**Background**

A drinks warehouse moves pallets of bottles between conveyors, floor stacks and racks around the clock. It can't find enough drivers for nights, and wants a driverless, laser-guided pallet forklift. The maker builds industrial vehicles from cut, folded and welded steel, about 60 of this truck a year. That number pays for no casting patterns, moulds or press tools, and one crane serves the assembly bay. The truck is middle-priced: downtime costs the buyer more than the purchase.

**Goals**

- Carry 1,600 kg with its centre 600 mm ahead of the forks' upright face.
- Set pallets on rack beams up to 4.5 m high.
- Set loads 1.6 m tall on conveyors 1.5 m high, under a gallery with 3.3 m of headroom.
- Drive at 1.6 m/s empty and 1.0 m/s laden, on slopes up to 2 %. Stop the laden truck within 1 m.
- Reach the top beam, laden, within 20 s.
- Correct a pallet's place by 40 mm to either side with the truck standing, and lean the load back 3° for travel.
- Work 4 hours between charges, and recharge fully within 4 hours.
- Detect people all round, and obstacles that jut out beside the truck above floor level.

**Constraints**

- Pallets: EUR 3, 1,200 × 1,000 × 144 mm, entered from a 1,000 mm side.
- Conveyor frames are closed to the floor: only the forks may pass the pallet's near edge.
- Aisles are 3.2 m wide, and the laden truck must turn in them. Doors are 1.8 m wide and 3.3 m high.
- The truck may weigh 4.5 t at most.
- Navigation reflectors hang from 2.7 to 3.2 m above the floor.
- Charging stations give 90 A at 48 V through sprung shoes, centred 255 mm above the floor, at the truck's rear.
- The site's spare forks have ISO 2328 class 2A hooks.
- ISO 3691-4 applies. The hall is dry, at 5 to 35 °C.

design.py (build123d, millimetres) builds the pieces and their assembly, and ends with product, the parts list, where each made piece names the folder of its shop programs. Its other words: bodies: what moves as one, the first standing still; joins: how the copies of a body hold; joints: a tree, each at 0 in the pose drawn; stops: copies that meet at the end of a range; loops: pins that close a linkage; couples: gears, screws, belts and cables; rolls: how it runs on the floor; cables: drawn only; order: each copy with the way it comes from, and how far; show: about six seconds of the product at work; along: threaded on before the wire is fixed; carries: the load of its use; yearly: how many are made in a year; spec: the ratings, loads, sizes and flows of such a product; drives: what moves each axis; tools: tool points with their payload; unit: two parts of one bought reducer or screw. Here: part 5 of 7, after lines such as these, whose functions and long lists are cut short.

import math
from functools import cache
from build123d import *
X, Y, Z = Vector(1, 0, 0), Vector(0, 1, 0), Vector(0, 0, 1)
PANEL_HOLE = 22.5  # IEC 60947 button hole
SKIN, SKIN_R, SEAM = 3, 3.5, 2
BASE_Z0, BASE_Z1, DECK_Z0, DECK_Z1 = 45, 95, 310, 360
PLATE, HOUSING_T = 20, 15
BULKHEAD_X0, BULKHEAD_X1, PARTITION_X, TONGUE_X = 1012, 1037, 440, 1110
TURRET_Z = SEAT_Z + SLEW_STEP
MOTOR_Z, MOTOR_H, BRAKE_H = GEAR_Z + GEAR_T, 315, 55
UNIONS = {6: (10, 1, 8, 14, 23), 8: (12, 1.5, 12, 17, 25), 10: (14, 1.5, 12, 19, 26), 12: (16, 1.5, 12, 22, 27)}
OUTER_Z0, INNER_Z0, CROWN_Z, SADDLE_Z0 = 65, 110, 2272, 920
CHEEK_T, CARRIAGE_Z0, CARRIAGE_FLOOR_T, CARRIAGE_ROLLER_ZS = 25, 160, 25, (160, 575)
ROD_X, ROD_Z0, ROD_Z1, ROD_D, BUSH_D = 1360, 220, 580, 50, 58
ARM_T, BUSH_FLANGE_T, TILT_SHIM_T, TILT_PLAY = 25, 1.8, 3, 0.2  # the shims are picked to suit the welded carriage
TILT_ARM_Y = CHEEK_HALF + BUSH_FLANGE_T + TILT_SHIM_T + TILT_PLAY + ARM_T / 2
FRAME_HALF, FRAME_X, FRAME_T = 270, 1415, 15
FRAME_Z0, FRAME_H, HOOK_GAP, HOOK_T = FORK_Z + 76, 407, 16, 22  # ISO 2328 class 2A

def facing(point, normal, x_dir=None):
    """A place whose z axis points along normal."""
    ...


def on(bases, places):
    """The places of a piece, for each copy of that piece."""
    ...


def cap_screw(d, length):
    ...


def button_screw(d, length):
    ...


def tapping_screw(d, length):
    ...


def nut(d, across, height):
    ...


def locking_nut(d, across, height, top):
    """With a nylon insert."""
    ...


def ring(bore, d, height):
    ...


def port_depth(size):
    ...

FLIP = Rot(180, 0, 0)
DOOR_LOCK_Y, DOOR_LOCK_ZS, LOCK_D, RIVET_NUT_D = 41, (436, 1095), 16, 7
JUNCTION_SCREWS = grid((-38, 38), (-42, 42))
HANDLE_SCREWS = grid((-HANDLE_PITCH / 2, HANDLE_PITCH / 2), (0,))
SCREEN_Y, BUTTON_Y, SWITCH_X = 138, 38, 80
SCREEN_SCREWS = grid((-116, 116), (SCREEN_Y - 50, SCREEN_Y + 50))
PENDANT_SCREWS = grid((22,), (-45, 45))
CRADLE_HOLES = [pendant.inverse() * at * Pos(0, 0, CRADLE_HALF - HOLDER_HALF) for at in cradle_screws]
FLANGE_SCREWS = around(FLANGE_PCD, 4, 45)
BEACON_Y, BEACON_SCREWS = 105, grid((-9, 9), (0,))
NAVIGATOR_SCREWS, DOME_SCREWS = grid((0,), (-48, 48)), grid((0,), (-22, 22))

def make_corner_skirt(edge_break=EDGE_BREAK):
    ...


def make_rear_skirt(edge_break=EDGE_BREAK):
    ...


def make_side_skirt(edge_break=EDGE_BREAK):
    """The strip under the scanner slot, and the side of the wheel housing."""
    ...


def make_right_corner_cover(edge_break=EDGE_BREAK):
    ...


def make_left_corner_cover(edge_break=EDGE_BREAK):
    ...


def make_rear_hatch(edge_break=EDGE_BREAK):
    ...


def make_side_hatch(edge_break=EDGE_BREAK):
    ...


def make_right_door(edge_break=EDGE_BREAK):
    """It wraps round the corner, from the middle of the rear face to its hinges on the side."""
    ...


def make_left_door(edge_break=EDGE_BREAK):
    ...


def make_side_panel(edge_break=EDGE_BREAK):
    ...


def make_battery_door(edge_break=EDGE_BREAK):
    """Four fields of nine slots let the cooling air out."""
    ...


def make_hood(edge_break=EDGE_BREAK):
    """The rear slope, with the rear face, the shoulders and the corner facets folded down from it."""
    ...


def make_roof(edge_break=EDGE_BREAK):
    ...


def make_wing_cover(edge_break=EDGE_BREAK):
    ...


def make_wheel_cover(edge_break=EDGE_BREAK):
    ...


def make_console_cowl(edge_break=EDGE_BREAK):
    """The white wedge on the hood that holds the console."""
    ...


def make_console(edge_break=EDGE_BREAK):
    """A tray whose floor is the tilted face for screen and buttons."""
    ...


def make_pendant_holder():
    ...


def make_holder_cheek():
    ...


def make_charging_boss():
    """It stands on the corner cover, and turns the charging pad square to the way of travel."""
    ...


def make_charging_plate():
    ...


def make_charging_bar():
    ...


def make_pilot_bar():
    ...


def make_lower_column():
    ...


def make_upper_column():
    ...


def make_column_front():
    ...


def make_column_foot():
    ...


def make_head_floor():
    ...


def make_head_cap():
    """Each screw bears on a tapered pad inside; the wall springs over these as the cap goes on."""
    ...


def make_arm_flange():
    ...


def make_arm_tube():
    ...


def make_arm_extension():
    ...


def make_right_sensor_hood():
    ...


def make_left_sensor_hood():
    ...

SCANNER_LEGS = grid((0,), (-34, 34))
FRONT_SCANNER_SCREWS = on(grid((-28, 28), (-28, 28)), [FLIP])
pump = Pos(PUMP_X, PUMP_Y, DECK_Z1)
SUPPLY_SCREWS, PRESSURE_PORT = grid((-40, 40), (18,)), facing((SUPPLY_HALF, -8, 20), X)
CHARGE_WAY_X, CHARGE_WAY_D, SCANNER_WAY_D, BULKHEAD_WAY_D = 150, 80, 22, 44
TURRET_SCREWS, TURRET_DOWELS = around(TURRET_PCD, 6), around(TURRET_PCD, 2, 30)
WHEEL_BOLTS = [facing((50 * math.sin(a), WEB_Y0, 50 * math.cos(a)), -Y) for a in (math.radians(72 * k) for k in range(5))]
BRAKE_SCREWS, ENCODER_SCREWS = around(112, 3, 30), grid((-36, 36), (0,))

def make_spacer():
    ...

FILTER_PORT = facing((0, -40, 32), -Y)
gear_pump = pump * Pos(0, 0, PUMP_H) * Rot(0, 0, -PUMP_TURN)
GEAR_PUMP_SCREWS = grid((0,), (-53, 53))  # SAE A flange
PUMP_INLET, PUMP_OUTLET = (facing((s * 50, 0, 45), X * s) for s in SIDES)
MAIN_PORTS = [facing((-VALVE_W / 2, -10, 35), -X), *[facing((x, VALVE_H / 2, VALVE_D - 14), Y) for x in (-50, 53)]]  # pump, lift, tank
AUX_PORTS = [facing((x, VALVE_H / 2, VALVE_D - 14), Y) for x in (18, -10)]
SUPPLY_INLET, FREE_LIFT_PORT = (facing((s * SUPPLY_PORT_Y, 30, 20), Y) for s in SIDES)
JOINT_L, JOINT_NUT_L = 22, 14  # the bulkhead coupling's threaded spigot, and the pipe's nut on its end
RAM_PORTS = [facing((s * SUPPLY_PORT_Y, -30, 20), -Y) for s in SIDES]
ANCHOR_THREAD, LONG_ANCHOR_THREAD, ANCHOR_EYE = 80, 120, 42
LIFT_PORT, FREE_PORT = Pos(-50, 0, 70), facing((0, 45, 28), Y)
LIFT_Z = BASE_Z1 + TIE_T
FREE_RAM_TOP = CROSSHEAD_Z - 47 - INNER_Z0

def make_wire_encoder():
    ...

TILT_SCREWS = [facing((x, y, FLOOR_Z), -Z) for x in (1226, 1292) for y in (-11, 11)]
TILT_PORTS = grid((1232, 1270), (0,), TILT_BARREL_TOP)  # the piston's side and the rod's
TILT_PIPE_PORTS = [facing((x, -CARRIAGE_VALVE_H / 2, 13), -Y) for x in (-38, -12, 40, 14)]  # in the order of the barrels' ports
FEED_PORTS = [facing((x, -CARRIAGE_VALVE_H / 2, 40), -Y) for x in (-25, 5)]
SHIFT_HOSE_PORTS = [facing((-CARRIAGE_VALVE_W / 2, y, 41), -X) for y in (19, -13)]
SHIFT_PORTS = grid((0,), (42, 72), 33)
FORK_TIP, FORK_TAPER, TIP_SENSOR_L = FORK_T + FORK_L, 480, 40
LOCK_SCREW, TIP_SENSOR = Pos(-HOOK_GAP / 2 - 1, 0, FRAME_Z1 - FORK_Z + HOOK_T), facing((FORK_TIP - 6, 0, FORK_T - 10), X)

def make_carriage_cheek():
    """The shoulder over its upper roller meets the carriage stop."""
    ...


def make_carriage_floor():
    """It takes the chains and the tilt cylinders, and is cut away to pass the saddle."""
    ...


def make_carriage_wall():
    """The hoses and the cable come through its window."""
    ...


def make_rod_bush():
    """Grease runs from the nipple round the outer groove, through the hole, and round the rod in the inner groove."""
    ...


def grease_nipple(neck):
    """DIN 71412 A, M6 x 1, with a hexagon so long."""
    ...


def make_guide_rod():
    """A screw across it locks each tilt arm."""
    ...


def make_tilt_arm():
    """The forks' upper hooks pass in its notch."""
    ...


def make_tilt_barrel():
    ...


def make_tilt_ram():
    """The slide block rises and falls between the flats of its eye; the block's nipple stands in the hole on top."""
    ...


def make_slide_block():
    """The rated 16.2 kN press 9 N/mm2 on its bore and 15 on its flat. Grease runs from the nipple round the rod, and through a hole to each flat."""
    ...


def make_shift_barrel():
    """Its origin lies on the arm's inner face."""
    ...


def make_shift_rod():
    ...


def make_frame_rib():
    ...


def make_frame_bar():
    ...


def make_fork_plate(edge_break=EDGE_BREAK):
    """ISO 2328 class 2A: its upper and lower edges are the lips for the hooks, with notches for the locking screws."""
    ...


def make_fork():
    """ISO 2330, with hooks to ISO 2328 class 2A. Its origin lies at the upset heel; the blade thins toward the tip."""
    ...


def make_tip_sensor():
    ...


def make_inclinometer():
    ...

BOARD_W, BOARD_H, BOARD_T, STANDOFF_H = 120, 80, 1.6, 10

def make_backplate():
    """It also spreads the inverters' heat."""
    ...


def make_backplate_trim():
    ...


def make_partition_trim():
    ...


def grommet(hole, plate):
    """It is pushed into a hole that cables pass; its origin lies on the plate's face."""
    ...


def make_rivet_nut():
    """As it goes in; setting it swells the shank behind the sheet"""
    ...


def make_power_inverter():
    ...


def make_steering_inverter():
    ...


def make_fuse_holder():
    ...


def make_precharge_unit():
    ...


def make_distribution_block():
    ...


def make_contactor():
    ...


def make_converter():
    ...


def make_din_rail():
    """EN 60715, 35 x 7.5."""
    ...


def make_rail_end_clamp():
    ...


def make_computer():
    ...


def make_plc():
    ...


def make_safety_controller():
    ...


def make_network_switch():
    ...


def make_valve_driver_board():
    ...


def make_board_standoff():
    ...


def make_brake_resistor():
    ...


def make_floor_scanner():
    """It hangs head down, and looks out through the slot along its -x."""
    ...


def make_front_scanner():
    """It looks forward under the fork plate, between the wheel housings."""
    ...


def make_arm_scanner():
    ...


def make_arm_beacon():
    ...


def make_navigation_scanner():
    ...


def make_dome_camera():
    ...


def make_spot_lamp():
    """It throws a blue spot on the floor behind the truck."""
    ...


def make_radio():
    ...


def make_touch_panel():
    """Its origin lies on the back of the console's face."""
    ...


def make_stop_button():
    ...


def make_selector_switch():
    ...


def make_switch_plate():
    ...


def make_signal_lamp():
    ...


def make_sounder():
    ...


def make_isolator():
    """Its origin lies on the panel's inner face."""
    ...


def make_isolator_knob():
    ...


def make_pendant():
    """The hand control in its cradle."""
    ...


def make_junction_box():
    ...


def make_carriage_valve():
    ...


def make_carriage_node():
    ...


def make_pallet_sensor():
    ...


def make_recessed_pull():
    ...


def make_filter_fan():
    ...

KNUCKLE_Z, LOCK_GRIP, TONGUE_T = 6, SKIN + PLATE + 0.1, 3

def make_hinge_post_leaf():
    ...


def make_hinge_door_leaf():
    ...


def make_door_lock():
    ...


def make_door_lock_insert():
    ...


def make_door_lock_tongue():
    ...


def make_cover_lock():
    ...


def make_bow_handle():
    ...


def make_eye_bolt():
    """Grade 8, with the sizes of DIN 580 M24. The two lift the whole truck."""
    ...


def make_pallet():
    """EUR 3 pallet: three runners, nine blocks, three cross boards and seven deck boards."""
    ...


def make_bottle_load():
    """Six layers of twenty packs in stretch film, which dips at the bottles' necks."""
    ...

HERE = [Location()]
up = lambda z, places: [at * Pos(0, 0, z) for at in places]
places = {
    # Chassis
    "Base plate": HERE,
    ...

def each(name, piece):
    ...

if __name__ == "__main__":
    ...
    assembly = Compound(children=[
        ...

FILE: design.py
        *each("Wire encoder", make_wire_encoder()),  # Wire encoder
        *each("Wire encoder screw", cap_screw(5, 14)),  # Wire encoder screw
        *each("Carriage cheek", make_carriage_cheek()),  # Carriage cheek
        *each("Carriage floor", make_carriage_floor()),  # Carriage floor
        *each("Carriage wall", make_carriage_wall()),  # Carriage wall
        *each("Rod bush", make_rod_bush()),  # Rod bush
        *each("Grease nipple", grease_nipple(3)),  # Grease nipple
        *each("Tilt barrel", make_tilt_barrel()),  # Tilt barrel
        *each("Tilt ram", make_tilt_ram()),  # Tilt ram
        *each("Slide block", make_slide_block()),  # Slide block
        *each("Long grease nipple", grease_nipple(14)),  # Long grease nipple
        *each("Tilt cylinder screw", cap_screw(10, 35)),  # Tilt cylinder screw
        *each("Carriage valve", make_carriage_valve()),  # Carriage valve
        *each("Carriage valve screw", cap_screw(6, 70)),  # Carriage valve screw
        *each("Carriage node", make_carriage_node()),  # Carriage node
        *each("Carriage node screw", cap_screw(6, 45)),  # Carriage node screw
        *each("Guide rod", make_guide_rod()),  # Guide rod
        *each("Tilt arm", make_tilt_arm()),  # Tilt arm
        *each("Tilt shim", ring(ROD_D + 0.2, 62, TILT_SHIM_T)),  # Tilt shim
        *each("Inclinometer", make_inclinometer()),  # Inclinometer
        *each("Inclinometer screw", cap_screw(5, 14)),  # Inclinometer screw
        *each("Rod cross screw", cap_screw(10, 90)),  # Rod cross screw
        *each("Shift barrel", make_shift_barrel()),  # Shift barrel
        *each("Shift rod", make_shift_rod()),  # Shift rod
        *each("Shift cylinder screw", cap_screw(10, 35)),  # Shift cylinder screw
        *each("Shift rod screw", cap_screw(12, 45)),  # Shift rod screw
        *each("Frame rib", make_frame_rib()),  # Frame rib
        *each("Frame bar", make_frame_bar()),  # Frame bar
        *each("Fork plate", make_fork_plate()),  # Fork plate
        *each("Pallet sensor", make_pallet_sensor()),  # Pallet sensor
        *each("Pallet sensor screw", cap_screw(5, 14)),  # Pallet sensor screw
        *each("Fork", make_fork()),  # Fork
        *each("Fork tip sensor", make_tip_sensor()),  # Fork tip sensor
        *each("Fork lock screw", cap_screw(10, 30)),  # Fork lock screw
        *each("Fork end stop", cap_screw(8, 16)),  # Fork end stop
        *each("Backplate", make_backplate()),  # Backplate
        *each("Backplate trim", make_backplate_trim()),  # Backplate trim
        *each("Backplate screw", cap_screw(8, 20)),  # Backplate screw
        *each("Power inverter", make_power_inverter()),  # Power inverter
        *each("Steering inverter", make_steering_inverter()),  # Steering inverter
        *each("Main fuse", make_fuse_holder()),  # Main fuse
        *each("Branch fuses", make_fuse_holder()),  # Branch fuses
        *each("Contactor", make_contactor()),  # Contactor
        *each("Charge contactor", make_contactor()),  # Charge contactor
        *each("Converter", make_converter()),  # Converter
        *each("Precharge unit", make_precharge_unit()),  # Precharge unit
        *each("Unit screw", cap_screw(5, 12)),  # Unit screw
        *each("Distribution block", make_distribution_block()),  # Distribution block
        *each("Distribution screw", cap_screw(5, 12)),  # Distribution screw
        *each("DIN rail", make_din_rail()),  # DIN rail
        *each("DIN rail screw", button_screw(5, 10)),  # DIN rail screw
        *each("Computer", make_computer()),  # Computer
        *each("PLC", make_plc()),  # PLC
        *each("Safety controller", make_safety_controller()),  # Safety controller
        *each("Network switch", make_network_switch()),  # Network switch
        *each("Rail end clamp", make_rail_end_clamp()),  # Rail end clamp
        *each("Board standoff", make_board_standoff()),  # Board standoff
        *each("Valve driver board", make_valve_driver_board()),  # Valve driver board
        *each("Board screw", cap_screw(3, 6)),  # Board screw
        *each("Brake resistor", make_brake_resistor()),  # Brake resistor
        *each("Brake resistor screw", cap_screw(6, 16)),  # Brake resistor screw
        *each("Partition trim", make_partition_trim()),  # Partition trim
        *each("Bulkhead grommet", grommet(BULKHEAD_WAY_D, BULKHEAD_X1 - BULKHEAD_X0)),  # Bulkhead grommet
        *each("Deck grommet", grommet(CHARGE_WAY_D, DECK_Z1 - DECK_Z0)),  # Deck grommet
        *each("Scanner lead grommet", grommet(SCANNER_WAY_D, DECK_Z1 - DECK_Z0)),  # Scanner lead grommet
        *each("Spacer", make_spacer()),  # Spacer
        *each("Floor scanner", make_floor_scanner()),  # Floor scanner
        *each("Floor scanner screw", cap_screw(8, 140)),  # Floor scanner screw
        *each("Front scanner", make_front_scanner()),  # Front scanner
        *each("Front scanner screw", button_screw(5, 20)),  # Front scanner screw
        *each("Corner skirt", make_corner_skirt()),  # Corner skirt
        *each("Rear skirt", make_rear_skirt()),  # Rear skirt
        *each("Side skirt", make_side_skirt()),  # Side skirt
        *each("Skirt screw", button_screw(6, 16)),  # Skirt screw
        *each("Wheel cover", make_wheel_cover()),  # Wheel cover
        *each("Wheel cover screw", button_screw(6, 16)),  # Wheel cover screw
        *each("Right corner cover", make_right_corner_cover()),  # Right corner cover
        *each("Left corner cover", make_left_corner_cover()),  # Left corner cover
        *each("Rear hatch", make_rear_hatch()),  # Rear hatch
        *each("Side hatch", make_side_hatch()),  # Side hatch
        *each("Corner cover screw", button_screw(6, 16)),  # Corner cover screw
        *each("Charging boss", make_charging_boss()),  # Charging boss
        *each("Charging boss screw", tapping_screw(4.8, 16)),  # Charging boss screw
        *each("Charging plate", make_charging_plate()),  # Charging plate
        *each("Charging plate screw", tapping_screw(4.8, 22)),  # Charging plate screw
        *each("Charging plate bolt", button_screw(5, 25)),  # Charging plate bolt
        *each("Charging plate nut", locking_nut(5, 8, 4.7, 6.2)),  # Charging plate nut
        *each("Charging bar", make_charging_bar()),  # Charging bar
        *each("Pilot bar", make_pilot_bar()),  # Pilot bar
        *each("Contact bar screw", button_screw(4, 12)),  # Contact bar screw
        *each("Right door", make_right_door()),  # Right door
        *each("Left door", make_left_door()),  # Left door
        *each("Hinge post leaf", make_hinge_post_leaf()),  # Hinge post leaf
        *each("Hinge door leaf", make_hinge_door_leaf()),  # Hinge door leaf
        *each("Hinge door screw", button_screw(5, 16)),  # Hinge door screw
        *each("Hinge nut", locking_nut(5, 8, 4.7, 6.2)),  # Hinge nut
        *each("Hinge post screw", button_screw(5, 20)),  # Hinge post screw
        *each("Door lock", make_door_lock()),  # Door lock
        *each("Door lock insert", make_door_lock_insert()),  # Door lock insert
        *each("Door lock nut", nut(LOCK_D, 19, 5)),  # Door lock nut
        *each("Door lock tongue", make_door_lock_tongue()),  # Door lock tongue
        *each("Door lock screw", button_screw(4, 8)),  # Door lock screw
        *each("Cover lock", make_cover_lock()),  # Cover lock
        *each("Recessed pull", make_recessed_pull()),  # Recessed pull
        *each("Side panel", make_side_panel()),  # Side panel
        *each("Side panel screw", button_screw(6, 16)),  # Side panel screw
        *each("Battery door", make_battery_door()),  # Battery door
        *each("Battery door screw", button_screw(6, 12)),  # Battery door screw
        *each("Filter fan", make_filter_fan()),  # Filter fan
        *each("Isolator", make_isolator()),  # Isolator
        *each("Isolator knob", make_isolator_knob()),  # Isolator knob
        *each("Junction box", make_junction_box()),  # Junction box
        *each("Junction box screw", button_screw(5, 12)),  # Junction box screw
        *each("Wing cover", make_wing_cover()),  # Wing cover
        *each("Wing cover screw", button_screw(6, 16)),  # Wing cover screw
        *each("Roof", make_roof()),  # Roof
        *each("Eye bolt", make_eye_bolt()),  # Eye bolt
        *each("Signal lamp", make_signal_lamp()),  # Signal lamp
        *each("Hood", make_hood()),  # Hood
        *each("Hood screw", button_screw(6, 16)),  # Hood screw
        *each("Clip screw", button_screw(5, 12)),  # Clip screw
        *each("Clip nut", locking_nut(5, 8, 4.7, 6.2)),  # Clip nut
        *each("Bow handle", make_bow_handle()),  # Bow handle
        *each("Bow handle screw", button_screw(6, 12)),  # Bow handle screw
        *each("Sounder", make_sounder()),  # Sounder
        *each("Console cowl", make_console_cowl()),  # Console cowl
        *each("Holder cheek", make_holder_cheek()),  # Holder cheek
        *each("Pendant holder", make_pendant_holder()),  # Pendant holder
        *each("Console", make_console()),  # Console
        *each("Console screw", button_screw(3, 5)),  # Console screw
        *each("Touch panel", make_touch_panel()),  # Touch panel
        *each("Touch panel screw", button_screw(4, 10)),  # Touch panel screw
        *each("Stop button", make_stop_button()),  # Stop button
        *each("Stop button collar", ring(PANEL_HOLE, 60, 1)),  # Stop button collar
        *each("Selector switch", make_selector_switch()),  # Selector switch
        *each("Switch plate", make_switch_plate()),  # Switch plate
        *each("Panel nut", nut(22, 27, 6)),  # Panel nut
        *each("Pendant", make_pendant()),  # Pendant
        *each("Pendant screw", button_screw(5, 12)),  # Pendant screw
        *each("Cradle screw", button_screw(4, 12)),  # Cradle screw
        *each("Column foot", make_column_foot()),  # Column foot
        *each("Lower column", make_lower_column()),  # Lower column
        *each("Upper column", make_upper_column()),  # Upper column
        *each("Column front", make_column_front()),  # Column front
        *each("Head floor", make_head_floor()),  # Head floor
        *each("Column screw", button_screw(10, 35)),  # Column screw
        *each("Head cap", make_head_cap()),  # Head cap
        *each("Head cap screw", button_screw(4, 12)),  # Head cap screw
        *each("Navigation scanner", make_navigation_scanner()),  # Navigation scanner
        *each("Navigation scanner screw", button_screw(5, 12)),  # Navigation scanner screw
        *each("Dome camera", make_dome_camera()),  # Dome camera
        *each("Dome camera screw", button_screw(4, 16)),  # Dome camera screw
        *each("Rivet nut", make_rivet_nut()),  # Rivet nut
        *each("Spot lamp", make_spot_lamp()),  # Spot lamp
        *each("Spot lamp screw", button_screw(5, 16)),  # Spot lamp screw
        *each("Radio", make_radio()),  # Radio
        *each("Radio screw", cap_screw(5, 35)),  # Radio screw
        *each("Arm flange", make_arm_flange()),  # Arm flange
        *each("Arm tube", make_arm_tube()),  # Arm tube
        *each("Arm extension", make_arm_extension()),  # Arm extension
        *each("Arm screw", button_screw(5, 20)),  # Arm screw
        *each("Right sensor hood", make_right_sensor_hood()),  # Right sensor hood
        *each("Left sensor hood", make_left_sensor_hood()),  # Left sensor hood
        *each("Sensor hood screw", button_screw(4, 10)),  # Sensor hood screw
        *each("Sensor hood nut", locking_nut(4, 7, 3.2, 5)),  # Sensor hood nut
        *each("Arm scanner", make_arm_scanner()),  # Arm scanner
        *each("Arm scanner screw", button_screw(5, 20)),  # Arm scanner screw
        *each("Arm beacon", make_arm_beacon()),  # Arm beacon
        *each("Arm beacon screw", button_screw(4, 10)),  # Arm beacon screw
        *each("Pallet", make_pallet()),  # Pallet
        *each("Bottle load", make_bottle_load()),  # Bottle load
    ])


# ---------------------------------------------------------------- The product

def copies(name, *numbers):
    return [f"{name}-{k}" for k in numbers or range(1, len(places[name]) + 1)]


def every(*names):
    return [copy for name in names for copy in copies(name)]


def place_of(copy):
    name, _, number = copy.rpartition("-")
    return places[name][int(number) - 1]


def xyz(vector):
    return [round(v, 5) for v in Vector(vector)]


def put(what, way=Z, travel=100):
    return {"put": [what] if isinstance(what, str) else what, "from": xyz(way), "travel": travel}


def axial(what, travel=60, sense=1):
    """Steps that bring copies in along their own z axes."""
    steps = {}
    for copy in what:
        steps.setdefault(tuple(xyz(Plane(place_of(copy)).z_dir * sense)), []).append(copy)
    return [put(batch, way, travel) for way, batch in steps.items()]


def sidelong(what, travel, then):
    """Steps for screws that come in from the side, then go home along their axes; then gives the side's way from the screw's place."""
    return [{"put": [copy], "path": [xyz(Plane(place_of(copy)).z_dir * travel), xyz(then(place_of(copy).position))]} for copy in what]


def group(name, first, *steps):
    return {"group": name, "steps": [{"put": [first] if isinstance(first, str) else first}, *steps]}


def joined(how, *pairs):
    """Each pair is two copies, or one copy and a list, or two lists of the same length."""
    spread = lambda a, b: zip([a] * len(b), b) if isinstance(a, str) and not isinstance(b, str) else [(a, b)] if isinstance(a, str) else zip(a, b)
    return [[a, b, how] for pair in pairs for a, b in spread(*pair)]


def tapped(d, mouths, depth, pitch=None):
    return [{"male": False, "d": d, "pitch": pitch or PITCH[d], "from": xyz(at.position), "to": xyz((at * Pos(0, 0, -depth)).position)} for at in mouths]


def stud(d, z0, z1, pitch=None):
    return {"male": True, "d": d, "pitch": pitch or PITCH[d], "from": [0, 0, z0], "to": [0, 0, z1]}


def ports(size, mouths):
    return tapped(UNIONS[size][0], mouths, port_depth(size), UNIONS[size][1])


def made(folder, material, finish, **more):
    return {"folder": folder, "material": material, "finish": finish, **more}


def bought(name, finish, grams, **more):
    return {"bought": name, "finish": finish, "grams": grams, **more}


def fitting(kind, size, grams, hose=None):
    thread, pitch, length, *_ = UNIONS[size]
    name = f"{kind} ISO 8434-1 {size}L, M{thread} x {pitch}" + f", with the crimped end of a hose {hose}" * bool(hose)
    return bought(name, "zinc steel", grams, threads=[stud(thread, 0, -length, pitch)])


def hinge(name, base, moves, at, axis, **more):
    return {"name": name, "type": "hinge", "on": base, "moves": moves, "at": xyz(at.position), "axis": xyz(axis), **more}


def slide(name, base, moves, at, axis, travel):
    return {"name": name, "type": "slide", "on": base, "moves": moves, "at": xyz(at), "axis": xyz(axis), "range": travel}


PITCH = {3: 0.5, 4: 0.7, 5: 0.8, 6: 1, 8: 1.25, 10: 1.5, 12: 1.75, 16: 2, 20: 2.5, 24: 3}
S355, S235, DC01, TURNING_STEEL, ALLOY_STEEL = "structural steel S355", "mild steel S235", "steel DC01", "free-cutting steel 11SMnPb30", "alloy steel 42CrMo4"
WHITE, BLACK, FRAME_GREY, DARK_GREY = "#dcdad7 paint", "#2a2b2e paint", "#9b9c9e paint", "#5c5d61 paint"

pieces = {
    # Chassis
    "Base plate": made("base_plate", S355, FRAME_GREY),
    "Scanner shelf": made("scanner_shelf", S355, FRAME_GREY),
    "Rear wall": made("rear_wall", S355, FRAME_GREY),
    "Corner wall": made("corner_wall", S355, FRAME_GREY),
    "Short wall": made("short_wall", S355, FRAME_GREY),
    "Side wall": made("side_wall", S355, FRAME_GREY),
    "Deck": made("deck", S355, FRAME_GREY),
    "Bulkhead": made("bulkhead", S355, FRAME_GREY),
    "Partition": made("partition", S355, FRAME_GREY),
    "Wing plate": made("wing_plate", S355, FRAME_GREY),
    "Housing plate": made("housing_plate", S355, FRAME_GREY),
    "Roof beam": made("roof_beam", S355, FRAME_GREY),
    "Top plate": made("top_plate", S355, FRAME_GREY),
    "Door post": made("door_post", S235, FRAME_GREY),
    "Stile": made("stile", S235, FRAME_GREY),
    "Cabinet rail": made("cabinet_rail", S355, FRAME_GREY),
    "Lock keeper": made("lock_keeper", S355, FRAME_GREY),
    "Rear jamb": made("rear_jamb", S235, FRAME_GREY),
    "Front jamb": made("front_jamb", S235, FRAME_GREY),
    "Plug bracket": made("plug_bracket", S235, FRAME_GREY),
    "Battery guide": made("battery_guide", S235, FRAME_GREY),
    "Bed roller": bought("sealed stud track roller 32 x 14, M12, 9 kN", "steel", 100, threads=[stud(12, 0, -19)]),
    "Counterweight": made("counterweight", S235, FRAME_GREY),
    "Counterweight bolt": {"bought": "ISO4762 M20x280"},
    "Rear counterweight": made("rear_counterweight", S235, FRAME_GREY),
    "Battery": bought("sealed LiFePO4 traction battery 51.2 V 280 Ah with BMS, protection, thermistors and 300 A fuse, in a ballasted steel case", "#34373b paint", 560000),
    "Battery stop": made("battery_stop", S355, FRAME_GREY),
    "Battery stop screw": {"bought": "ISO4762 M12x70"},
    "Battery plug": bought("keyed battery connector DIN 43589, 48 V 320 A, with pilot contacts", "black plastic", 700),
    "Battery plug screw": {"bought": "ISO4762 M6x60"},
    # Load wheels
    "Wheel hub": made("wheel_hub", "steel C45", "blackened steel"),
    "Load tyre": bought("cast polyurethane tread 200 x 65 x 170, 93 Shore A, 1300 kg at 4 km/h", "#a8672c plastic", 700),
    "Wheel bearing outer": bought("sealed ball bearing 6305, 25 x 62 x 17", "steel", 140),
    "Wheel bearing inner": bought("sealed ball bearing 6305, 25 x 62 x 17", "steel", 90),
    "Bearing spacer": made("bearing_spacer", TURNING_STEEL, "zinc steel"),
    "Axle washer": made("axle_washer", TURNING_STEEL, "zinc steel"),
    "Axle pin": made("axle_pin", ALLOY_STEEL, "blackened steel"),
    "Axle keeper": made("axle_keeper", S355, "zinc steel"),
    "Axle keeper screw": {"bought": "ISO4762 M8x20"},
    # Drive and steering
    "Slewing outer": bought("sealed four-point slewing bearing 220 x 350 x 40", "steel", 9500),
    "Slewing inner": bought("sealed four-point slewing bearing 220 x 350 x 40", "steel", 7200),
    "Slewing screw": {"bought": "ISO4762 M12x50"},
    "Gearbox case": bought("helical-bevel wheel gearbox 18:1, 900 Nm, oil bath, tapered roller bearings", "#24262a paint", 34000,
        threads=tapped(10, on([Pos(0, 0, TURRET_Z)], TURRET_SCREWS), 24)),
    "Gearbox input": bought("helical-bevel wheel gearbox 18:1, 900 Nm, oil bath, tapered roller bearings", "steel", 650),
    "Gearbox layshaft": bought("helical-bevel wheel gearbox 18:1, 900 Nm, oil bath, tapered roller bearings", "steel", 2500),
    "Gearbox output": bought("helical-bevel wheel gearbox 18:1, 900 Nm, oil bath, tapered roller bearings", "steel", 6200, threads=tapped(12, up(-15, WHEEL_BOLTS), 17)),
    "Drive wheel": made("drive_wheel", "steel C45", "blackened steel"),
    "Drive tyre": bought("cast polyurethane tread 305 x 100 x 250, 93 Shore A, 2200 kg", "#a8672c plastic", 3000),
    "Wheel bolt": {"bought": "ISO4762 M12x30"},
    "Ring gear": made("ring_gear", "steel C45", "blackened steel"),
    "Turret dowel": {"bought": "ISO2338 8x36"},
    "Traction stator": bought("AC traction motor 48 V 4.5 kW, 24 Nm, 50 Nm peak, 1800 rpm", "aluminium", 33000,
        threads=tapped(6, on([Pos(0, 0, MOTOR_H)], BRAKE_SCREWS), 18)),
    "Traction rotor": bought("AC traction motor 48 V 4.5 kW, 24 Nm, 50 Nm peak, 1800 rpm", "steel", 17000),
    "Turret screw": {"bought": "ISO4762 M10x100"},
    "Brake body": bought("spring-applied motor brake 24 V 40 W, 46 Nm, with varistor and hand release", "zinc steel", 4000,
        threads=tapped(4, on([Pos(0, 0, BRAKE_H)], ENCODER_SCREWS), 10)),
    "Brake disc": bought("spring-applied motor brake 24 V 40 W, 46 Nm, with varistor and hand release", "#5b4a3a plastic", 300),
    "Brake screw": {"bought": "ISO4762 M6x70"},
    "Motor encoder": bought("hollow-shaft safety encoder 24 V, 1024 pulses, two channels, with a second output for the inverter", "#2f5fa8 plastic", 300),
    "Motor encoder screw": {"bought": "ISO4762 M4x10"},
    "Steering pillar": made("steering_pillar", TURNING_STEEL, "blackened steel"),
    "Steering mount": made("steering_mount", S355, "zinc steel"),
    "Steering mount washer": {"bought": "ISO7089 M10"},
    "Steering mount screw": {"bought": "ISO4762 M10x120"},
    "Steering motor": bought("steering servo motor 48 V 0.8 kW, 3000 rpm, with encoder and 40:1 planetary gearhead, 180 Nm peak", "#24262a paint", 8200),
    "Steering motor shaft": bought("steering servo motor 48 V 0.8 kW, 3000 rpm, with encoder and 40:1 planetary gearhead, 180 Nm peak", "steel", 400,
        threads=tapped(8, [FLIP], 20)),
    "Steering encoder": bought("absolute multiturn steering encoder 24 V CANopen Safety on a bearing block", "aluminium", 1100),
    "Steering encoder shaft": bought("absolute multiturn steering encoder 24 V CANopen Safety on a bearing block", "steel", 400, threads=tapped(8, [FLIP], 20)),
    "Steering unit screw": {"bought": "ISO4762 M8x20"},
    "Pinion key": bought("parallel key DIN 6885 B 8 x 7 x 22", "steel", 10),
    "Steering pinion": made("steering_pinion", ALLOY_STEEL, "blackened steel"),
    "Pinion washer": bought("shaft end washer 8.4 x 32 x 4", "zinc steel", 23),
    "Pinion screw": {"bought": "ISO4762 M8x20"},
    # Hydraulic supply
    "Pump motor": bought("AC pump motor 48 V 9 kW S3 15 %, 2200 rpm", "#24262a paint", 36000, threads=tapped(10, on([pump.inverse() * gear_pump], GEAR_PUMP_SCREWS), 24)),
    "Pump motor screw": {"bought": "ISO4762 M10x35"},
    "Gear pump": bought("gear pump 11 cm3, 210 bar, SAE A flange", "aluminium", 3200, threads=tapped(24, [PUMP_INLET], 17, 1.5) + ports(12, [PUMP_OUTLET])),
    "Gear pump screw": {"bought": "ISO4762 M10x30"},
    "Tank back": made("tank_back", S235, BLACK),
    "Tank side": made("tank_side", S235, BLACK),
    "Tank wrapper": made("tank_wrapper", S235, BLACK),
    "Tank baffle": made("tank_baffle", S235, "steel"),
    "Tank boss": made("tank_boss", S235, BLACK),
    "Large tank boss": made("large_tank_boss", S235, BLACK),
    "Suction strainer": bought("screw-in suction strainer 125 um, M36 x 2, with bonded seal and swivel elbow for hose DN19", "zinc steel", 620, threads=[stud(36, 0, -14, 2)]),
    "Suction union": bought("suction union M24 x 1.5 with bonded seal, for hose DN19", "zinc steel", 160, threads=[stud(24, 0, -14, 1.5)]),
    "Pump elbow": fitting("adjustable elbow union", 12, 190, "DN10"),
    "Return filter": bought("return filter 25 um with breather and drop pipe, M36 x 2", "aluminium", 850, threads=[stud(36, 0, -14, 2), *ports(12, [FILTER_PORT])]),
    "Oil coupling": bought("quick coupling ISO 7241 for filling and draining, M24 x 1.5, with bonded seal", "zinc steel", 160, threads=[stud(24, 0, -12, 1.5)]),
    "Sight glass": bought("oil sight glass M24 x 1.5 with bonded seal", "aluminium", 25, threads=[stud(24, 0, -10, 1.5)]),
    "Tank screw": {"bought": "ISO4762 M8x16"},
    "Valve block": bought("lift valve block 24 V 3 x 24 W: lift and proportional lowering seat valves, manual lowering, auxiliary valve with 5 l/min regulator, relief 200 bar",
        "aluminium", 5200, threads=ports(12, MAIN_PORTS) + ports(8, AUX_PORTS)),
    "Valve block screw": {"bought": "ISO4762 M8x80"},
    "Supply block": bought("mast supply block with lowering flow limiter and a sensor port M14 x 1.5", "zinc steel", 1700,
        threads=ports(12, [SUPPLY_INLET, *RAM_PORTS]) + ports(10, [FREE_LIFT_PORT, PRESSURE_PORT])),
    "Supply block screw": {"bought": "ISO4762 M8x55"},
    "Pressure sensor": bought("two-channel safety pressure sensor 24 V, 250 bar, M14 x 1.5", "stainless steel", 120, threads=[stud(14, 0, -12, 1.5)]),
    "Main hose end": fitting("stud union", 12, 130, "DN10"),
    "Lift hose end": fitting("stud union", 10, 95, "DN8"),
    "Auxiliary hose end": fitting("stud union", 8, 65, "DN5"),
    "Shift hose end": fitting("stud union", 6, 35, "DN3"),
    "Lift pipe union": fitting("stud union", 12, 65),
    "Free-lift union": fitting("stud union", 10, 50),
    "Tilt pipe union": fitting("stud union", 6, 25),
    "Hose joint": bought("bulkhead coupling ISO 8434-1 10L, with the crimped end of a hose DN8", "zinc steel", 115, threads=[stud(16, 0, -JOINT_L, 1.5)]),
    "Bulkhead nut": bought("bulkhead lock nut ISO 8434-1 10L, M16 x 1.5", "zinc steel", 10, threads=tapped(16, [Pos(0, 0, 6)], 6, 1.5)),
    "Pipe nut": bought("union nut ISO 8434-1 10L, M16 x 1.5, with cutting ring", "zinc steel", 20, threads=tapped(16, [Pos(0, 0, JOINT_NUT_L / 2)], JOINT_NUT_L / 2, 1.5)),
    # Mast
    "Lower tie": made("lower_tie", S355, BLACK),
    "Right outer upright": made("right_outer_upright", S355, BLACK),
    "Left outer upright": made("left_outer_upright", S355, BLACK),
    "Upper tie": made("upper_tie", S355, BLACK),
    "Top bracket": made("top_bracket", S355, BLACK),
    "Top spacer": made("top_spacer", S235, BLACK),
    "Mast top plate": made("mast_top_plate", S355, BLACK),
    "Cylinder collar": made("cylinder_collar", S355, BLACK),
    "Top plate washer": {"bought": "ISO7089 M16"},
    "Top plate bolt": {"bought": "ISO4762 M16x35", "finish": "zinc steel"},
    "Mast washer": bought("heavy washer DIN 7349 17 x 40 x 6", "zinc steel", 48),
    "Mast bolt": {"bought": "ISO4762 M16x70"},
    "Foot shim": made("foot_shim", DC01, "zinc steel"),
    "Foot washer": {"bought": "ISO7089 M16"},
    "Foot bolt": {"bought": "ISO4762 M16x45"},
    "Lift barrel": bought("plunger lift cylinder 40 x 1650, 210 bar, with hose-burst valve", "#2a2b2e paint", 14000, threads=tapped(12, [FLIP], 24) + ports(12, [LIFT_PORT])),
    "Lift rod": bought("plunger lift cylinder 40 x 1650, 210 bar, with hose-burst valve", "chrome", 17500, threads=tapped(12, [Pos(0, 0, CROWN_Z - LIFT_Z)], 28)),
    "Cylinder screw": {"bought": "ISO4762 M12x60"},
    "Middle tie": made("middle_tie", S355, BLACK),
    "Right middle upright": made("right_middle_upright", S355, BLACK),
    "Left middle upright": made("left_middle_upright", S355, BLACK),
    "Crown": made("crown", S355, BLACK),
    "Crown gusset": made("crown_gusset", S355, BLACK),
    "Right pulley bracket": made("right_pulley_bracket", S355, BLACK),
    "Left pulley bracket": made("left_pulley_bracket", S355, BLACK),
    "Pulley guard": made("pulley_guard", S235, BLACK),
    "Pulley bracket screw": {"bought": "ISO4762 M8x25", "finish": "zinc steel"},
    "Lift rod screw": {"bought": "ISO4762 M12x60", "finish": "zinc steel"},
    "Sheave clevis": made("sheave_clevis", S355, "blackened steel"),
    "Clevis screw": {"bought": "ISO4762 M12x55", "finish": "zinc steel"},
    "Sheave pin": made("sheave_pin", ALLOY_STEEL, "blackened steel"),
    "Sheave pin circlip": bought("circlip DIN 471 25 x 1.2", "blackened steel", 2, material="spring steel", flexible=True),
    "Sheave hub": bought("leaf chain pulley bearing 25 x 88 x 28 for LL0866, sealed", "steel", 300),
    "Sheave": bought("leaf chain pulley bearing 25 x 88 x 28 for LL0866, sealed", "steel", 450),
    "Sheave washer": bought("shaft end washer 10.5 x 36 x 4", "zinc steel", 29),
    "Sheave screw": {"bought": "ISO4762 M10x25"},
    "Cable pulley": made("cable_pulley", "acetal (POM)", "black plastic"),
    "Lift hose pulley": made("lift_hose_pulley", "acetal (POM)", "black plastic"),
    "Hose pulley": made("hose_pulley", "acetal (POM)", "black plastic"),
    "Short pulley pin": made("short_pulley_pin", TURNING_STEEL, "zinc steel"),
    "Pulley pin": made("pulley_pin", TURNING_STEEL, "zinc steel"),
    "Pulley screw": {"bought": "ISO4762 M10x30"},
    "Pulley nut": {"bought": "ISO7040 M10"},
    "Inner foot": made("inner_foot", S355, BLACK),
    "Right inner upright": made("right_inner_upright", S355, BLACK),
    "Left inner upright": made("left_inner_upright", S355, BLACK),
    "Saddle": made("saddle", S355, BLACK),
    "Inner top tie": made("inner_top_tie", S355, BLACK),
    "Saddle collar": made("saddle_collar", S355, BLACK),
    "Carriage stop": made("carriage_stop", S355, BLACK),
    "Saddle collar screw": {"bought": "ISO4762 M8x20"},
    "Carriage stop screw": {"bought": "ISO4762 M12x65", "finish": "zinc steel"},
    "Roller stub": made("roller_stub", S355, "steel"),
    "Mast roller": bought("sealed mast roller bearing 45 x 89.7 x 29, 45 kN", "steel", 930),
    "Pad shim": bought("shim ring DIN 988 22 x 32 x 0.5", "steel", 2),
    "Side pad": made("side_pad", "acetal (POM)", "white plastic"),
    "Free-lift barrel": bought("plunger free-lift cylinder 60 x 850, 210 bar, with hose-burst valve", "#2a2b2e paint", 9500, threads=tapped(12, [FLIP], 24) + ports(10, [FREE_PORT])),
    "Free-lift ram": bought("plunger free-lift cylinder 60 x 850, 210 bar, with hose-burst valve", "chrome", 14000, threads=[stud(20, FREE_RAM_TOP, FREE_RAM_TOP + 22)]),
    "Crosshead": made("crosshead", S355, BLACK),
    "Crosshead bracket": made("crosshead_bracket", S355, BLACK),
    "Crosshead shaft": made("crosshead_shaft", ALLOY_STEEL, "blackened steel"),
    "Chain anchor": bought("leaf chain anchor LL0866, M16", "zinc steel", 300, threads=[stud(16, ANCHOR_THREAD, -19)]),
    "Long chain anchor": bought("long leaf chain anchor LL0866, M16", "zinc steel", 360, threads=[stud(16, LONG_ANCHOR_THREAD, -19)]),
    "Anchor lock nut": {"bought": "ISO4035 M16"},
    "Anchor nut": {"bought": "ISO4032 M16"},
    "Hose bracket": made("hose_bracket", S355, BLACK),
    "Hose arm": made("hose_arm", S355, BLACK),
    "Joint lug": made("joint_lug", S355, BLACK),
    "Cable arm": made("cable_arm", S355, BLACK),
    "Saddle plate": made("saddle_plate", S355, BLACK),
    "Mast clamp": bought("ribbed two-part clamp for a cable of 7", "#2a2b2e paint", 75, material="aluminium 6061-T6"),
    "Hose clamp": bought("ribbed two-part clamp for hoses of 13.5, 10 and 10", "#2a2b2e paint", 100, material="aluminium 6061-T6"),
    "Carriage clamp": bought("ribbed two-part clamp for lines of 7, 10 and 10", "#2a2b2e paint", 110, material="aluminium 6061-T6"),
    "Clamp screw": {"bought": "ISO7380 M6x25"},
    "Tensioner screw": {"bought": "ISO7380 M6x35"},
    "Tensioner washer": {"bought": "ISO7089 M6"},
    "Tensioner nut": {"bought": "ISO7040 M6"},
    "Wire encoder": bought("two-channel draw-wire encoder 3 m, 24 V, CANopen Safety", "#2f5fa8 plastic", 450),
    "Wire encoder screw": {"bought": "ISO4762 M5x14"},
    # Carriage and forks
    "Carriage cheek": made("carriage_cheek", S355, BLACK),
    "Carriage floor": made("carriage_floor", S355, BLACK),
    "Carriage wall": made("carriage_wall", S355, BLACK),
    "Rod bush": made("rod_bush", "phosphor bronze", "bronze"),
    "Grease nipple": bought("grease nipple DIN 71412 A M6 x 1", "zinc steel", 3, threads=[stud(6, 0, -5.5)]),
    "Tilt barrel": bought("double-acting block cylinder 40 / 25 x 38, 210 bar, with load-holding valve", "#2a2b2e paint", 1900, threads=tapped(10, TILT_SCREWS, 14) + ports(6, TILT_PORTS)),
    "Tilt ram": bought("double-acting block cylinder 40 / 25 x 38, 210 bar, with load-holding valve", "chrome", 1000),
    "Slide block": made("slide_block", "phosphor bronze", "bronze"),
    "Long grease nipple": bought("long grease nipple DIN 71412 A M6 x 1", "zinc steel", 6, threads=[stud(6, 0, -5.5)]),
    "Tilt cylinder screw": {"bought": "ISO4762 M10x35"},
    "Carriage valve": bought("tilt and side shift valve block 24 V 2 x 20 W: reversing valve, diverter valve, pilot-operated checks, tilt flow regulators 1.9 and 1.2 l/min",
        "aluminium", 1600, threads=ports(6, TILT_PIPE_PORTS + SHIFT_HOSE_PORTS) + ports(8, FEED_PORTS)),
    "Carriage valve screw": {"bought": "ISO4762 M6x70"},
    "Carriage node": bought("I/O module 24 V 3 W with M12 connectors, CANopen Safety, IP67", "black plastic", 250),
    "Carriage node screw": {"bought": "ISO4762 M6x45"},
    "Guide rod": made("guide_rod", ALLOY_STEEL, "chrome"),
    "Tilt arm": made("tilt_arm", S355, BLACK),
    "Tilt shim": bought("support ring DIN 988 S 50 x 62 x 3, with shims to suit", "steel", 25),
    "Inclinometer": bought("inclinometer 24 V 1 W, 0.1 degrees, CANopen", "black plastic", 70),
    "Inclinometer screw": {"bought": "ISO4762 M5x14"},
    "Rod cross screw": {"bought": "ISO4762 M10x90"},
    "Shift barrel": bought("double-acting side shift cylinder 45 / 20 x 100, 210 bar, with stroke sensor", "#2a2b2e paint", 2200, threads=ports(6, SHIFT_PORTS)),
    "Shift rod": bought("double-acting side shift cylinder 45 / 20 x 100, 210 bar, with stroke sensor", "chrome", 620,
        threads=tapped(12, [facing((0, TILT_ARM_Y - ARM_T / 2 - FRAME_HALF + CHEEK_T, 0), -Y)], 26)),
    "Shift cylinder screw": {"bought": "ISO4762 M10x35"},
    "Shift rod screw": {"bought": "ISO4762 M12x45"},
    "Frame rib": made("frame_rib", S355, BLACK),
    "Frame bar": made("frame_bar", S355, BLACK),
    "Fork plate": made("fork_plate", S355, BLACK),
    "Pallet sensor": bought("pallet pocket sensor 24 V 6 W, 3D, CANopen", "black plastic", 250),
    "Pallet sensor screw": {"bought": "ISO4762 M5x14"},
    "Fork": bought("forged and tempered sensor fork ISO 2330, 100 x 40 x 1150, class 2A hooks, 1000 kg at 600", BLACK, 48500, material=ALLOY_STEEL,
        threads=tapped(10, [LOCK_SCREW], HOOK_T) + tapped(12, [TIP_SENSOR], TIP_SENSOR_L + 2, 1)),
    "Fork tip sensor": bought("photoelectric fork tip sensor 24 V 0.5 W, M12 x 1", "black plastic", 15, threads=[stud(12, 0, -TIP_SENSOR_L, 1)]),
    "Fork lock screw": {"bought": "ISO4762 M10x30"},
    "Fork end stop": {"bought": "ISO4762 M8x16"},
    # Electrical cabinet
    "Backplate": made("backplate", "aluminium 5052-H32", "aluminium"),
    "Backplate trim": bought("self-adhesive edge trim for 8 mm plate, 0.65 m", "black rubber", 15, material="rubber EPDM"),
    "Backplate screw": {"bought": "ISO4762 M8x20"},
    "Power inverter": bought("AC inverter 48 V 350 A, CANopen, with safe torque off", "aluminium", 3200),
    "Steering inverter": bought("steering inverter 48 V 50 A, CANopen, with safe torque off", "aluminium", 1500),
    "Main fuse": bought("slow-blow fuse 250 A 80 V in a covered holder", "black plastic", 200),
    "Branch fuses": bought("fuses 100 A, 15 A and 5 A, 80 V, in a covered holder", "black plastic", 200),
    "Contactor": bought("DC contactor 48 V 250 A with mirror contact, coil 24 V 12 W", "black plastic", 750),
    "Charge contactor": bought("two-pole DC contactor 48 V 125 A with mirror contact, coil 24 V 12 W", "black plastic", 750),
    "Converter": bought("isolated DC-DC converter 48 V to 24 V, 400 W, fused", "aluminium", 1100),
    "Precharge unit": bought("precharge unit 48 V: relay 10 A with mirror contact, coil 24 V 2 W, and resistor 22 ohm 50 W with thermal switch", "aluminium", 260),
    "Unit screw": {"bought": "ISO4762 M5x12"},
    "Distribution block": bought("covered two-pole distribution block 80 V 300 A with fuses 200 A, 200 A and 40 A", "black plastic", 1400),
    "Distribution screw": {"bought": "ISO4762 M5x12"},
    "DIN rail": bought("mounting rail EN 60715 35 x 7.5 x 620", "zinc steel", 210),
    "DIN rail screw": {"bought": "ISO7380 M5x10"},
    "Computer": bought("navigation computer 24 V 35 W with rail clip", "#3c4046 paint", 1800),
    "PLC": bought("vehicle PLC 24 V 10 W with rail clip", "#8a9099 plastic", 550),
    "Safety controller": bought("two-channel safety controller 24 V 8 W with 6 A relay outputs and rail clip", "#e6c11e plastic", 550),
    "Network switch": bought("PoE Ethernet switch 24 V 60 W, 8 ports, with rail clip", "#2f5fa8 plastic", 450),
    "Rail end clamp": bought("screw end clamp for rail EN 60715 35 x 7.5, 6 wide", "#8a9099 plastic", 10),
    "Board standoff": bought("hexagon standoff M3 x 10, male and female", "brass", 2, threads=[stud(3, 0, -6), *tapped(3, [Pos(0, 0, STANDOFF_H)], 7)]),
    "Valve driver board": made("valve_driver_board", "FR4", "green plastic"),
    "Board screw": {"bought": "ISO4762 M3x6"},
    "Brake resistor": bought("brake resistor 1 ohm 400 W with thermal switch", "aluminium", 900),
    "Brake resistor screw": {"bought": "ISO4762 M6x16"},
    "Partition trim": bought("self-adhesive edge trim for 20 mm plate, 1.4 m", "black rubber", 65, material="rubber EPDM"),
    "Bulkhead grommet": bought("push-in grommet 44 x 25", "black rubber", 10, material="rubber EPDM"),
    "Deck grommet": bought("push-in grommet 80 x 50", "black rubber", 32, material="rubber EPDM"),
    "Scanner lead grommet": bought("push-in grommet 22 x 50", "black rubber", 8, material="rubber EPDM"),
    "Spacer": made("spacer", TURNING_STEEL, "zinc steel"),
    "Floor scanner": bought("safety laser scanner 24 V 7 W, 275 degrees", "black plastic", 1150, threads=tapped(8, SCANNER_LEGS, 16)),
    "Floor scanner screw": {"bought": "ISO4762 M8x140"},

    "Front scanner": bought("compact safety laser scanner 24 V 4 W, 275 degrees", "black plastic", 650, threads=tapped(5, FRONT_SCANNER_SCREWS, 11)),
    "Front scanner screw": {"bought": "ISO7380 M5x20"},
    # Covers
    "Corner skirt": made("corner_skirt", DC01, WHITE),
    "Rear skirt": made("rear_skirt", DC01, WHITE),
    "Side skirt": made("side_skirt", DC01, WHITE),
    "Skirt screw": {"bought": "ISO7380 M6x16"},
    "Wheel cover": made("wheel_cover", DC01, WHITE),
    "Wheel cover screw": {"bought": "ISO7380 M6x16"},
    "Right corner cover": made("right_corner_cover", DC01, WHITE),
    "Left corner cover": made("left_corner_cover", DC01, WHITE),
    "Rear hatch": made("rear_hatch", DC01, WHITE),
    "Side hatch": made("side_hatch", DC01, WHITE),
    "Corner cover screw": {"bought": "ISO7380 M6x16"},
    "Charging boss": made("charging_boss", "PA12", WHITE),
    "Charging boss screw": {"bought": "TAPPING 4.8x16"},
    "Charging plate": made("charging_plate", "acetal (POM)", "#6b6b6d plastic"),
    "Charging plate screw": {"bought": "TAPPING 4.8x22"},
    "Charging plate bolt": {"bought": "ISO7380 M5x25"},
    "Charging plate nut": {"bought": "ISO7040 M5"},
    "Charging bar": made("charging_bar", "copper", "copper"),
    "Pilot bar": made("pilot_bar", "copper", "copper"),
    "Contact bar screw": {"bought": "ISO7380 M4x12"},
    "Right door": made("right_door", DC01, WHITE),
    "Left door": made("left_door", DC01, WHITE),
    "Hinge post leaf": bought("surface hinge 52 x 60, die-cast", "#a9abad paint", 45),
    "Hinge door leaf": bought("surface hinge 52 x 60, die-cast", "#a9abad paint", 45),
    "Hinge door screw": {"bought": "ISO7380 M5x16"},
    "Hinge nut": {"bought": "ISO7040 M5"},
    "Hinge post screw": {"bought": "ISO7380 M5x20"},
    "Door lock": bought("quarter-turn lock M16 x 1, head 22, grip 23, with detents", "#55565a paint", 25, threads=[stud(LOCK_D, 0, -SKIN - PLATE, 1)]),
    "Door lock insert": bought("quarter-turn lock M16 x 1, head 22, grip 23, with detents", "#55565a paint", 15,
        threads=tapped(4, [Pos(0, 0, 0.2 - LOCK_GRIP - TONGUE_T) * FLIP], 11.8)),
    "Door lock nut": bought("panel nut M16 x 1", "zinc steel", 4, threads=tapped(LOCK_D, [Pos(0, 0, 5)], 5, 1)),
    "Door lock tongue": bought("tongue 42 for a quarter-turn lock", "zinc steel", 19),
    "Door lock screw": {"bought": "ISO7380 M4x8"},
    "Cover lock": bought("captive cover screw M8 x 20, head 22", "#55565a paint", 22, threads=[stud(8, 0, -20)]),
    "Recessed pull": bought("snap-in recessed pull 100 x 74", "black plastic", 40, material="PA6"),
    "Side panel": made("side_panel", DC01, WHITE),
    "Side panel screw": {"bought": "ISO7380 M6x16"},
    "Battery door": made("battery_door", DC01, WHITE),
    "Battery door screw": {"bought": "ISO7380 M6x12"},
    "Filter fan": bought("snap-in filter fan 24 V 5 W, cut-out 125 x 125", "#a9abad plastic", 450, material="ABS"),
    "Isolator": bought("battery isolator switch 48 V 300 A", "black plastic", 600, threads=[stud(22, 0, 11, 1.5)]),
    "Isolator knob": bought("star knob 66 for a square shaft of 8", "black plastic", 50, material="PA6"),
    "Junction box": bought("junction box with terminals, glands and M5 inserts, 94 x 102 x 42", "grey plastic", 200, threads=tapped(5, on([FLIP], JUNCTION_SCREWS), 14)),
    "Junction box screw": {"bought": "ISO7380 M5x12"},
    "Wing cover": made("wing_cover", DC01, WHITE),
    "Wing cover screw": {"bought": "ISO7380 M6x16"},
    "Roof": made("roof", DC01, WHITE),
    "Eye bolt": bought("eye bolt M24 grade 8, zinc flake, sizes of DIN 580, 8000 kg straight and 3200 kg slanted", "zinc steel", 850, threads=[stud(24, 0, -36)]),
    "Signal lamp": bought("signal lamp 24 V 1 W for a 22.5 hole", "#7f9f8a plastic", 45, threads=[stud(22, 0, -16, 1.5)]),
    "Hood": made("hood", DC01, WHITE),
    "Hood screw": {"bought": "ISO7380 M6x16"},
    "Clip screw": {"bought": "ISO7380 M5x12"},
    "Clip nut": {"bought": "ISO7040 M5"},
    "Bow handle": bought("bow handle 116, M6 inserts", "black plastic", 60, threads=tapped(6, on([FLIP], HANDLE_SCREWS), 14)),
    "Bow handle screw": {"bought": "ISO7380 M6x12"},
    "Sounder": bought("warning sounder 24 V 1 W for a 22.5 hole", "#3a3b3e plastic", 40, threads=[stud(22, 0, -16, 1.5)]),
    "Console cowl": made("console_cowl", DC01, WHITE),
    "Holder cheek": made("holder_cheek", DC01, WHITE),
    "Pendant holder": made("pendant_holder", DC01, WHITE),
    "Console": made("console", DC01, DARK_GREY),
    "Console screw": {"bought": "ISO7380 M3x5"},
    "Touch panel": bought("touch panel 10 inch 24 V 12 W", "#1b1c1f plastic", 1100, threads=tapped(4, on([Pos(0, -SCREEN_Y, 0)], SCREEN_SCREWS), 12)),
    "Touch panel screw": {"bought": "ISO7380 M4x10"},
    "Stop button": bought("emergency stop button 22.5, two break contacts, 24 V 3 A", "#d3261f plastic", 60, threads=[stud(22, 0, -16, 1.5)]),
    "Stop button collar": bought("yellow backing ring 60 for a stop button", "#e6c11e plastic", 3),
    "Selector switch": bought("selector switch 22.5, 24 V 3 A", "black plastic", 45, threads=[stud(22, 0, -16, 1.5)]),
    "Switch plate": bought("legend plate 48 x 48 for a 22.5 switch", "#b9bbbe plastic", 3),
    "Panel nut": bought("panel nut M22 x 1.5", "black plastic", 4, threads=tapped(22, [Pos(0, 0, 6)], 6, 1.5)),
    "Pendant": bought("hand control pendant 24 V with joystick, in its cradle, with inserts", "#26272a plastic", 700,
        threads=tapped(5, on([FLIP], PENDANT_SCREWS), 12) + tapped(4, CRADLE_HOLES, 12)),
    "Pendant screw": {"bought": "ISO7380 M5x12"},
    "Cradle screw": {"bought": "ISO7380 M4x12"},
    # Sensor column
    "Column foot": made("column_foot", S235, WHITE),
    "Lower column": made("lower_column", DC01, WHITE),
    "Upper column": made("upper_column", DC01, WHITE),
    "Column front": made("column_front", DC01, WHITE),
    "Head floor": made("head_floor", S235, WHITE),
    "Column screw": {"bought": "ISO7380 M10x35"},
    "Head cap": made("head_cap", "PA12", WHITE),
    "Head cap screw": {"bought": "ISO7380 M4x12"},
    "Navigation scanner": bought("navigation laser scanner 24 V 10 W, 360 degrees", "#1b1c1f plastic", 800),
    "Navigation scanner screw": {"bought": "ISO7380 M5x12"},
    "Dome camera": bought("dome camera 24 V 4 W", "#4b4c50 plastic", 200, threads=tapped(4, DOME_SCREWS, 10)),
    "Dome camera screw": {"bought": "ISO7380 M4x16"},
    "Rivet nut": bought("blind rivet nut M5 x 11, flush head", "zinc steel", 2, threads=tapped(5, HERE, 11)),
    "Spot lamp": bought("blue spot lamp 24 V 8 W", "#26272a paint", 450),
    "Spot lamp screw": {"bought": "ISO7380 M5x16"},
    "Radio": bought("wireless LAN client 24 V 3 W with antenna", "#a9abad plastic", 150),
    "Radio screw": {"bought": "ISO4762 M5x35"},
    "Arm flange": made("arm_flange", S235, BLACK),
    "Arm tube": made("arm_tube", S235, BLACK),
    "Arm extension": made("arm_extension", S235, BLACK),
    "Arm screw": {"bought": "ISO7380 M5x20"},
    "Right sensor hood": made("right_sensor_hood", DC01, WHITE),
    "Left sensor hood": made("left_sensor_hood", DC01, WHITE),
    "Sensor hood screw": {"bought": "ISO7380 M4x10"},
    "Sensor hood nut": {"bought": "ISO10511 M4"},
    "Arm scanner": bought("safety laser scanner 24 V 4 W for a vertical field", "#26272a plastic", 800, threads=tapped(5, on([FLIP], FLANGE_SCREWS), 14)),
    "Arm scanner screw": {"bought": "ISO7380 M5x20"},
    "Arm beacon": bought("signal beacon 24 V 1 W, flange mounted", "#8d8f93 plastic", 25, threads=tapped(4, on([FLIP], BEACON_SCREWS), 10)),
    "Arm beacon screw": {"bought": "ISO7380 M4x10"},
    # Load
    "Pallet": bought("EUR 3 pallet 1200 x 1000 x 144", "pine", 29000, material="pine", prop=True),
    "Bottle load": bought("six layers of bottle packs in stretch film", "#a3b6c2 plastic", 1080000, prop=True),
}

roller_set = lambda *numbers: [copy for name in ("Roller stub", "Mast roller", "Pad shim", "Side pad") for copy in copies(name, *numbers)]
ANCHORS, PULLEY_PINS = every("Chain anchor", "Long chain anchor"), every("Short pulley pin", "Pulley pin")
anchor_set = lambda *numbers: [copy for k in numbers for copy in (ANCHORS[k - 1], f"Anchor lock nut-{k}", f"Anchor nut-{k}")]
pulley_set = lambda *numbers: [copy for k in numbers for copy in (PULLEY_PINS[k - 1], f"Pulley screw-{k}", f"Pulley nut-{k}")]
tensioner_set = lambda *numbers: [copy for name in ("Tensioner screw", "Tensioner washer", "Tensioner nut") for copy in copies(name, *numbers)]
pinion_set = lambda k: [f"{name}-{k}" for name in ("Pinion key", "Steering pinion", "Pinion washer", "Pinion screw")]
DOORS, LOCKS = ["right door", "left door"], [f"{side} {level} lock" for side in ("right", "left") for level in ("lower", "upper")]
SHEAVES = [f"{side} {where} sheave" for where in ("mast", "crosshead") for side in ("right", "left")]
PULLEYS = {"cable pulley": "Cable pulley-1", "lift hose pulley": "Lift hose pulley-1", "crosshead pulley": "Hose pulley-1"}
TILT_RAMS, SLIDE_BLOCKS = ([f"{side} {name}" for side in ("right", "left")] for name in ("tilt ram", "slide block"))
bodies = {
    "chassis": every("Base plate"),
    "drive unit": every("Slewing inner", "Gearbox case", "Ring gear", "Turret dowel", "Traction stator", "Turret screw", "Brake body", "Brake screw", "Motor encoder",
        "Motor encoder screw"),
    "drive wheel": every("Gearbox output", "Drive wheel", "Drive tyre", "Wheel bolt"),
    "layshaft": every("Gearbox layshaft"),
    "traction rotor": every("Gearbox input", "Traction rotor", "Brake disc"),
    "steering pinion": ["Steering motor shaft-1", *pinion_set(1)],
    "encoder pinion": ["Steering encoder shaft-1", *pinion_set(2)],
    **{f"load wheel {k}": [f"Wheel hub-{k}", f"Load tyre-{k}", *copies("Wheel bearing outer", 2 * k - 1, 2 * k)] for k in (1, 2, 3, 4)},
    "middle stage": [*every("Middle tie", "Right middle upright", "Left middle upright", "Crown", "Crown gusset", "Right pulley bracket", "Left pulley bracket", "Pulley guard",
                            "Pulley bracket screw", "Lift rod", "Lift rod screw", "Sheave clevis", "Clevis screw", "Sheave pin", "Sheave pin circlip"),
                     *roller_set(1, 2, 3, 4), *copies("Sheave hub", 1, 2), *pulley_set(1, 2)],
    "inner stage": [*every("Inner foot", "Right inner upright", "Left inner upright", "Saddle", "Inner top tie", "Saddle collar", "Saddle collar screw", "Carriage stop",
                           "Carriage stop screw", "Free-lift barrel", "Free-lift union", "Hose joint", "Bulkhead nut", "Pipe nut", "Joint lug", "Hose arm", "Cable arm",
                           "Saddle plate"),
                    "Cylinder screw-3", "Hose clamp-2", "Mast clamp-2", "Carriage clamp-1", *copies("Clamp screw", 3, 4), *tensioner_set(3, 4, 5, 6),
                    *roller_set(5, 6, 7, 8), *anchor_set(1, 2, 7, 8)],
    "crosshead": [*every("Free-lift ram", "Crosshead", "Crosshead bracket", "Crosshead shaft", "Sheave washer", "Sheave screw"), *copies("Sheave hub", 3, 4), *pulley_set(3)],
    **{name: [f"Sheave-{k}"] for k, name in enumerate(SHEAVES, 1)},
    **{name: [copy] for name, copy in PULLEYS.items()},
    "carriage": [*every("Carriage cheek", "Carriage floor", "Carriage wall", "Tilt barrel", "Tilt cylinder screw", "Tilt pipe union", "Carriage valve", "Carriage valve screw",
                        "Carriage node", "Carriage node screw"),
                 *copies("Auxiliary hose end", 3, 4), *copies("Shift hose end", 1, 2), "Carriage clamp-2", *copies("Clamp screw", 5, 6),
                 *roller_set(9, 10, 11, 12), *anchor_set(3, 4), *copies("Rod bush", 1, 2), *copies("Grease nipple", 1, 2), "Wire encoder-2", *copies("Wire encoder screw", 3, 4)],
    **{name: [f"Tilt ram-{k}"] for k, name in enumerate(TILT_RAMS, 1)},
    **{name: [f"Slide block-{k}", f"Long grease nipple-{k}"] for k, name in enumerate(SLIDE_BLOCKS, 1)},
    "tilt frame": [*every("Guide rod", "Tilt arm", "Tilt shim", "Rod cross screw", "Shift barrel", "Shift cylinder screw", "Inclinometer", "Inclinometer screw"),
                   *copies("Shift hose end", 3, 4)],
    "fork frame": [*every("Frame rib", "Frame bar", "Fork plate", "Shift rod", "Shift rod screw", "Pallet sensor", "Pallet sensor screw", "Fork", "Fork tip sensor",
                          "Fork lock screw", "Fork end stop", "Pallet", "Bottle load"),
                   *copies("Rod bush", 3, 4, 5, 6), *copies("Grease nipple", 3, 4, 5, 6)],
    **{name: [door, f"Recessed pull-{5 + k}", *[copy for part in ("Hinge door leaf", "Door lock", "Door lock nut") for copy in copies(part, 2 * k - 1, 2 * k)],
              *[copy for part in ("Hinge door screw", "Hinge nut") for copy in copies(part, *range(4 * k - 3, 4 * k + 1))]]
       for k, (name, door) in enumerate(zip(DOORS, every("Right door", "Left door")), 1)},
    **{name: [f"Door lock {part}-{k}" for part in ("insert", "tongue", "screw")] for k, name in enumerate(LOCKS, 1)},
}
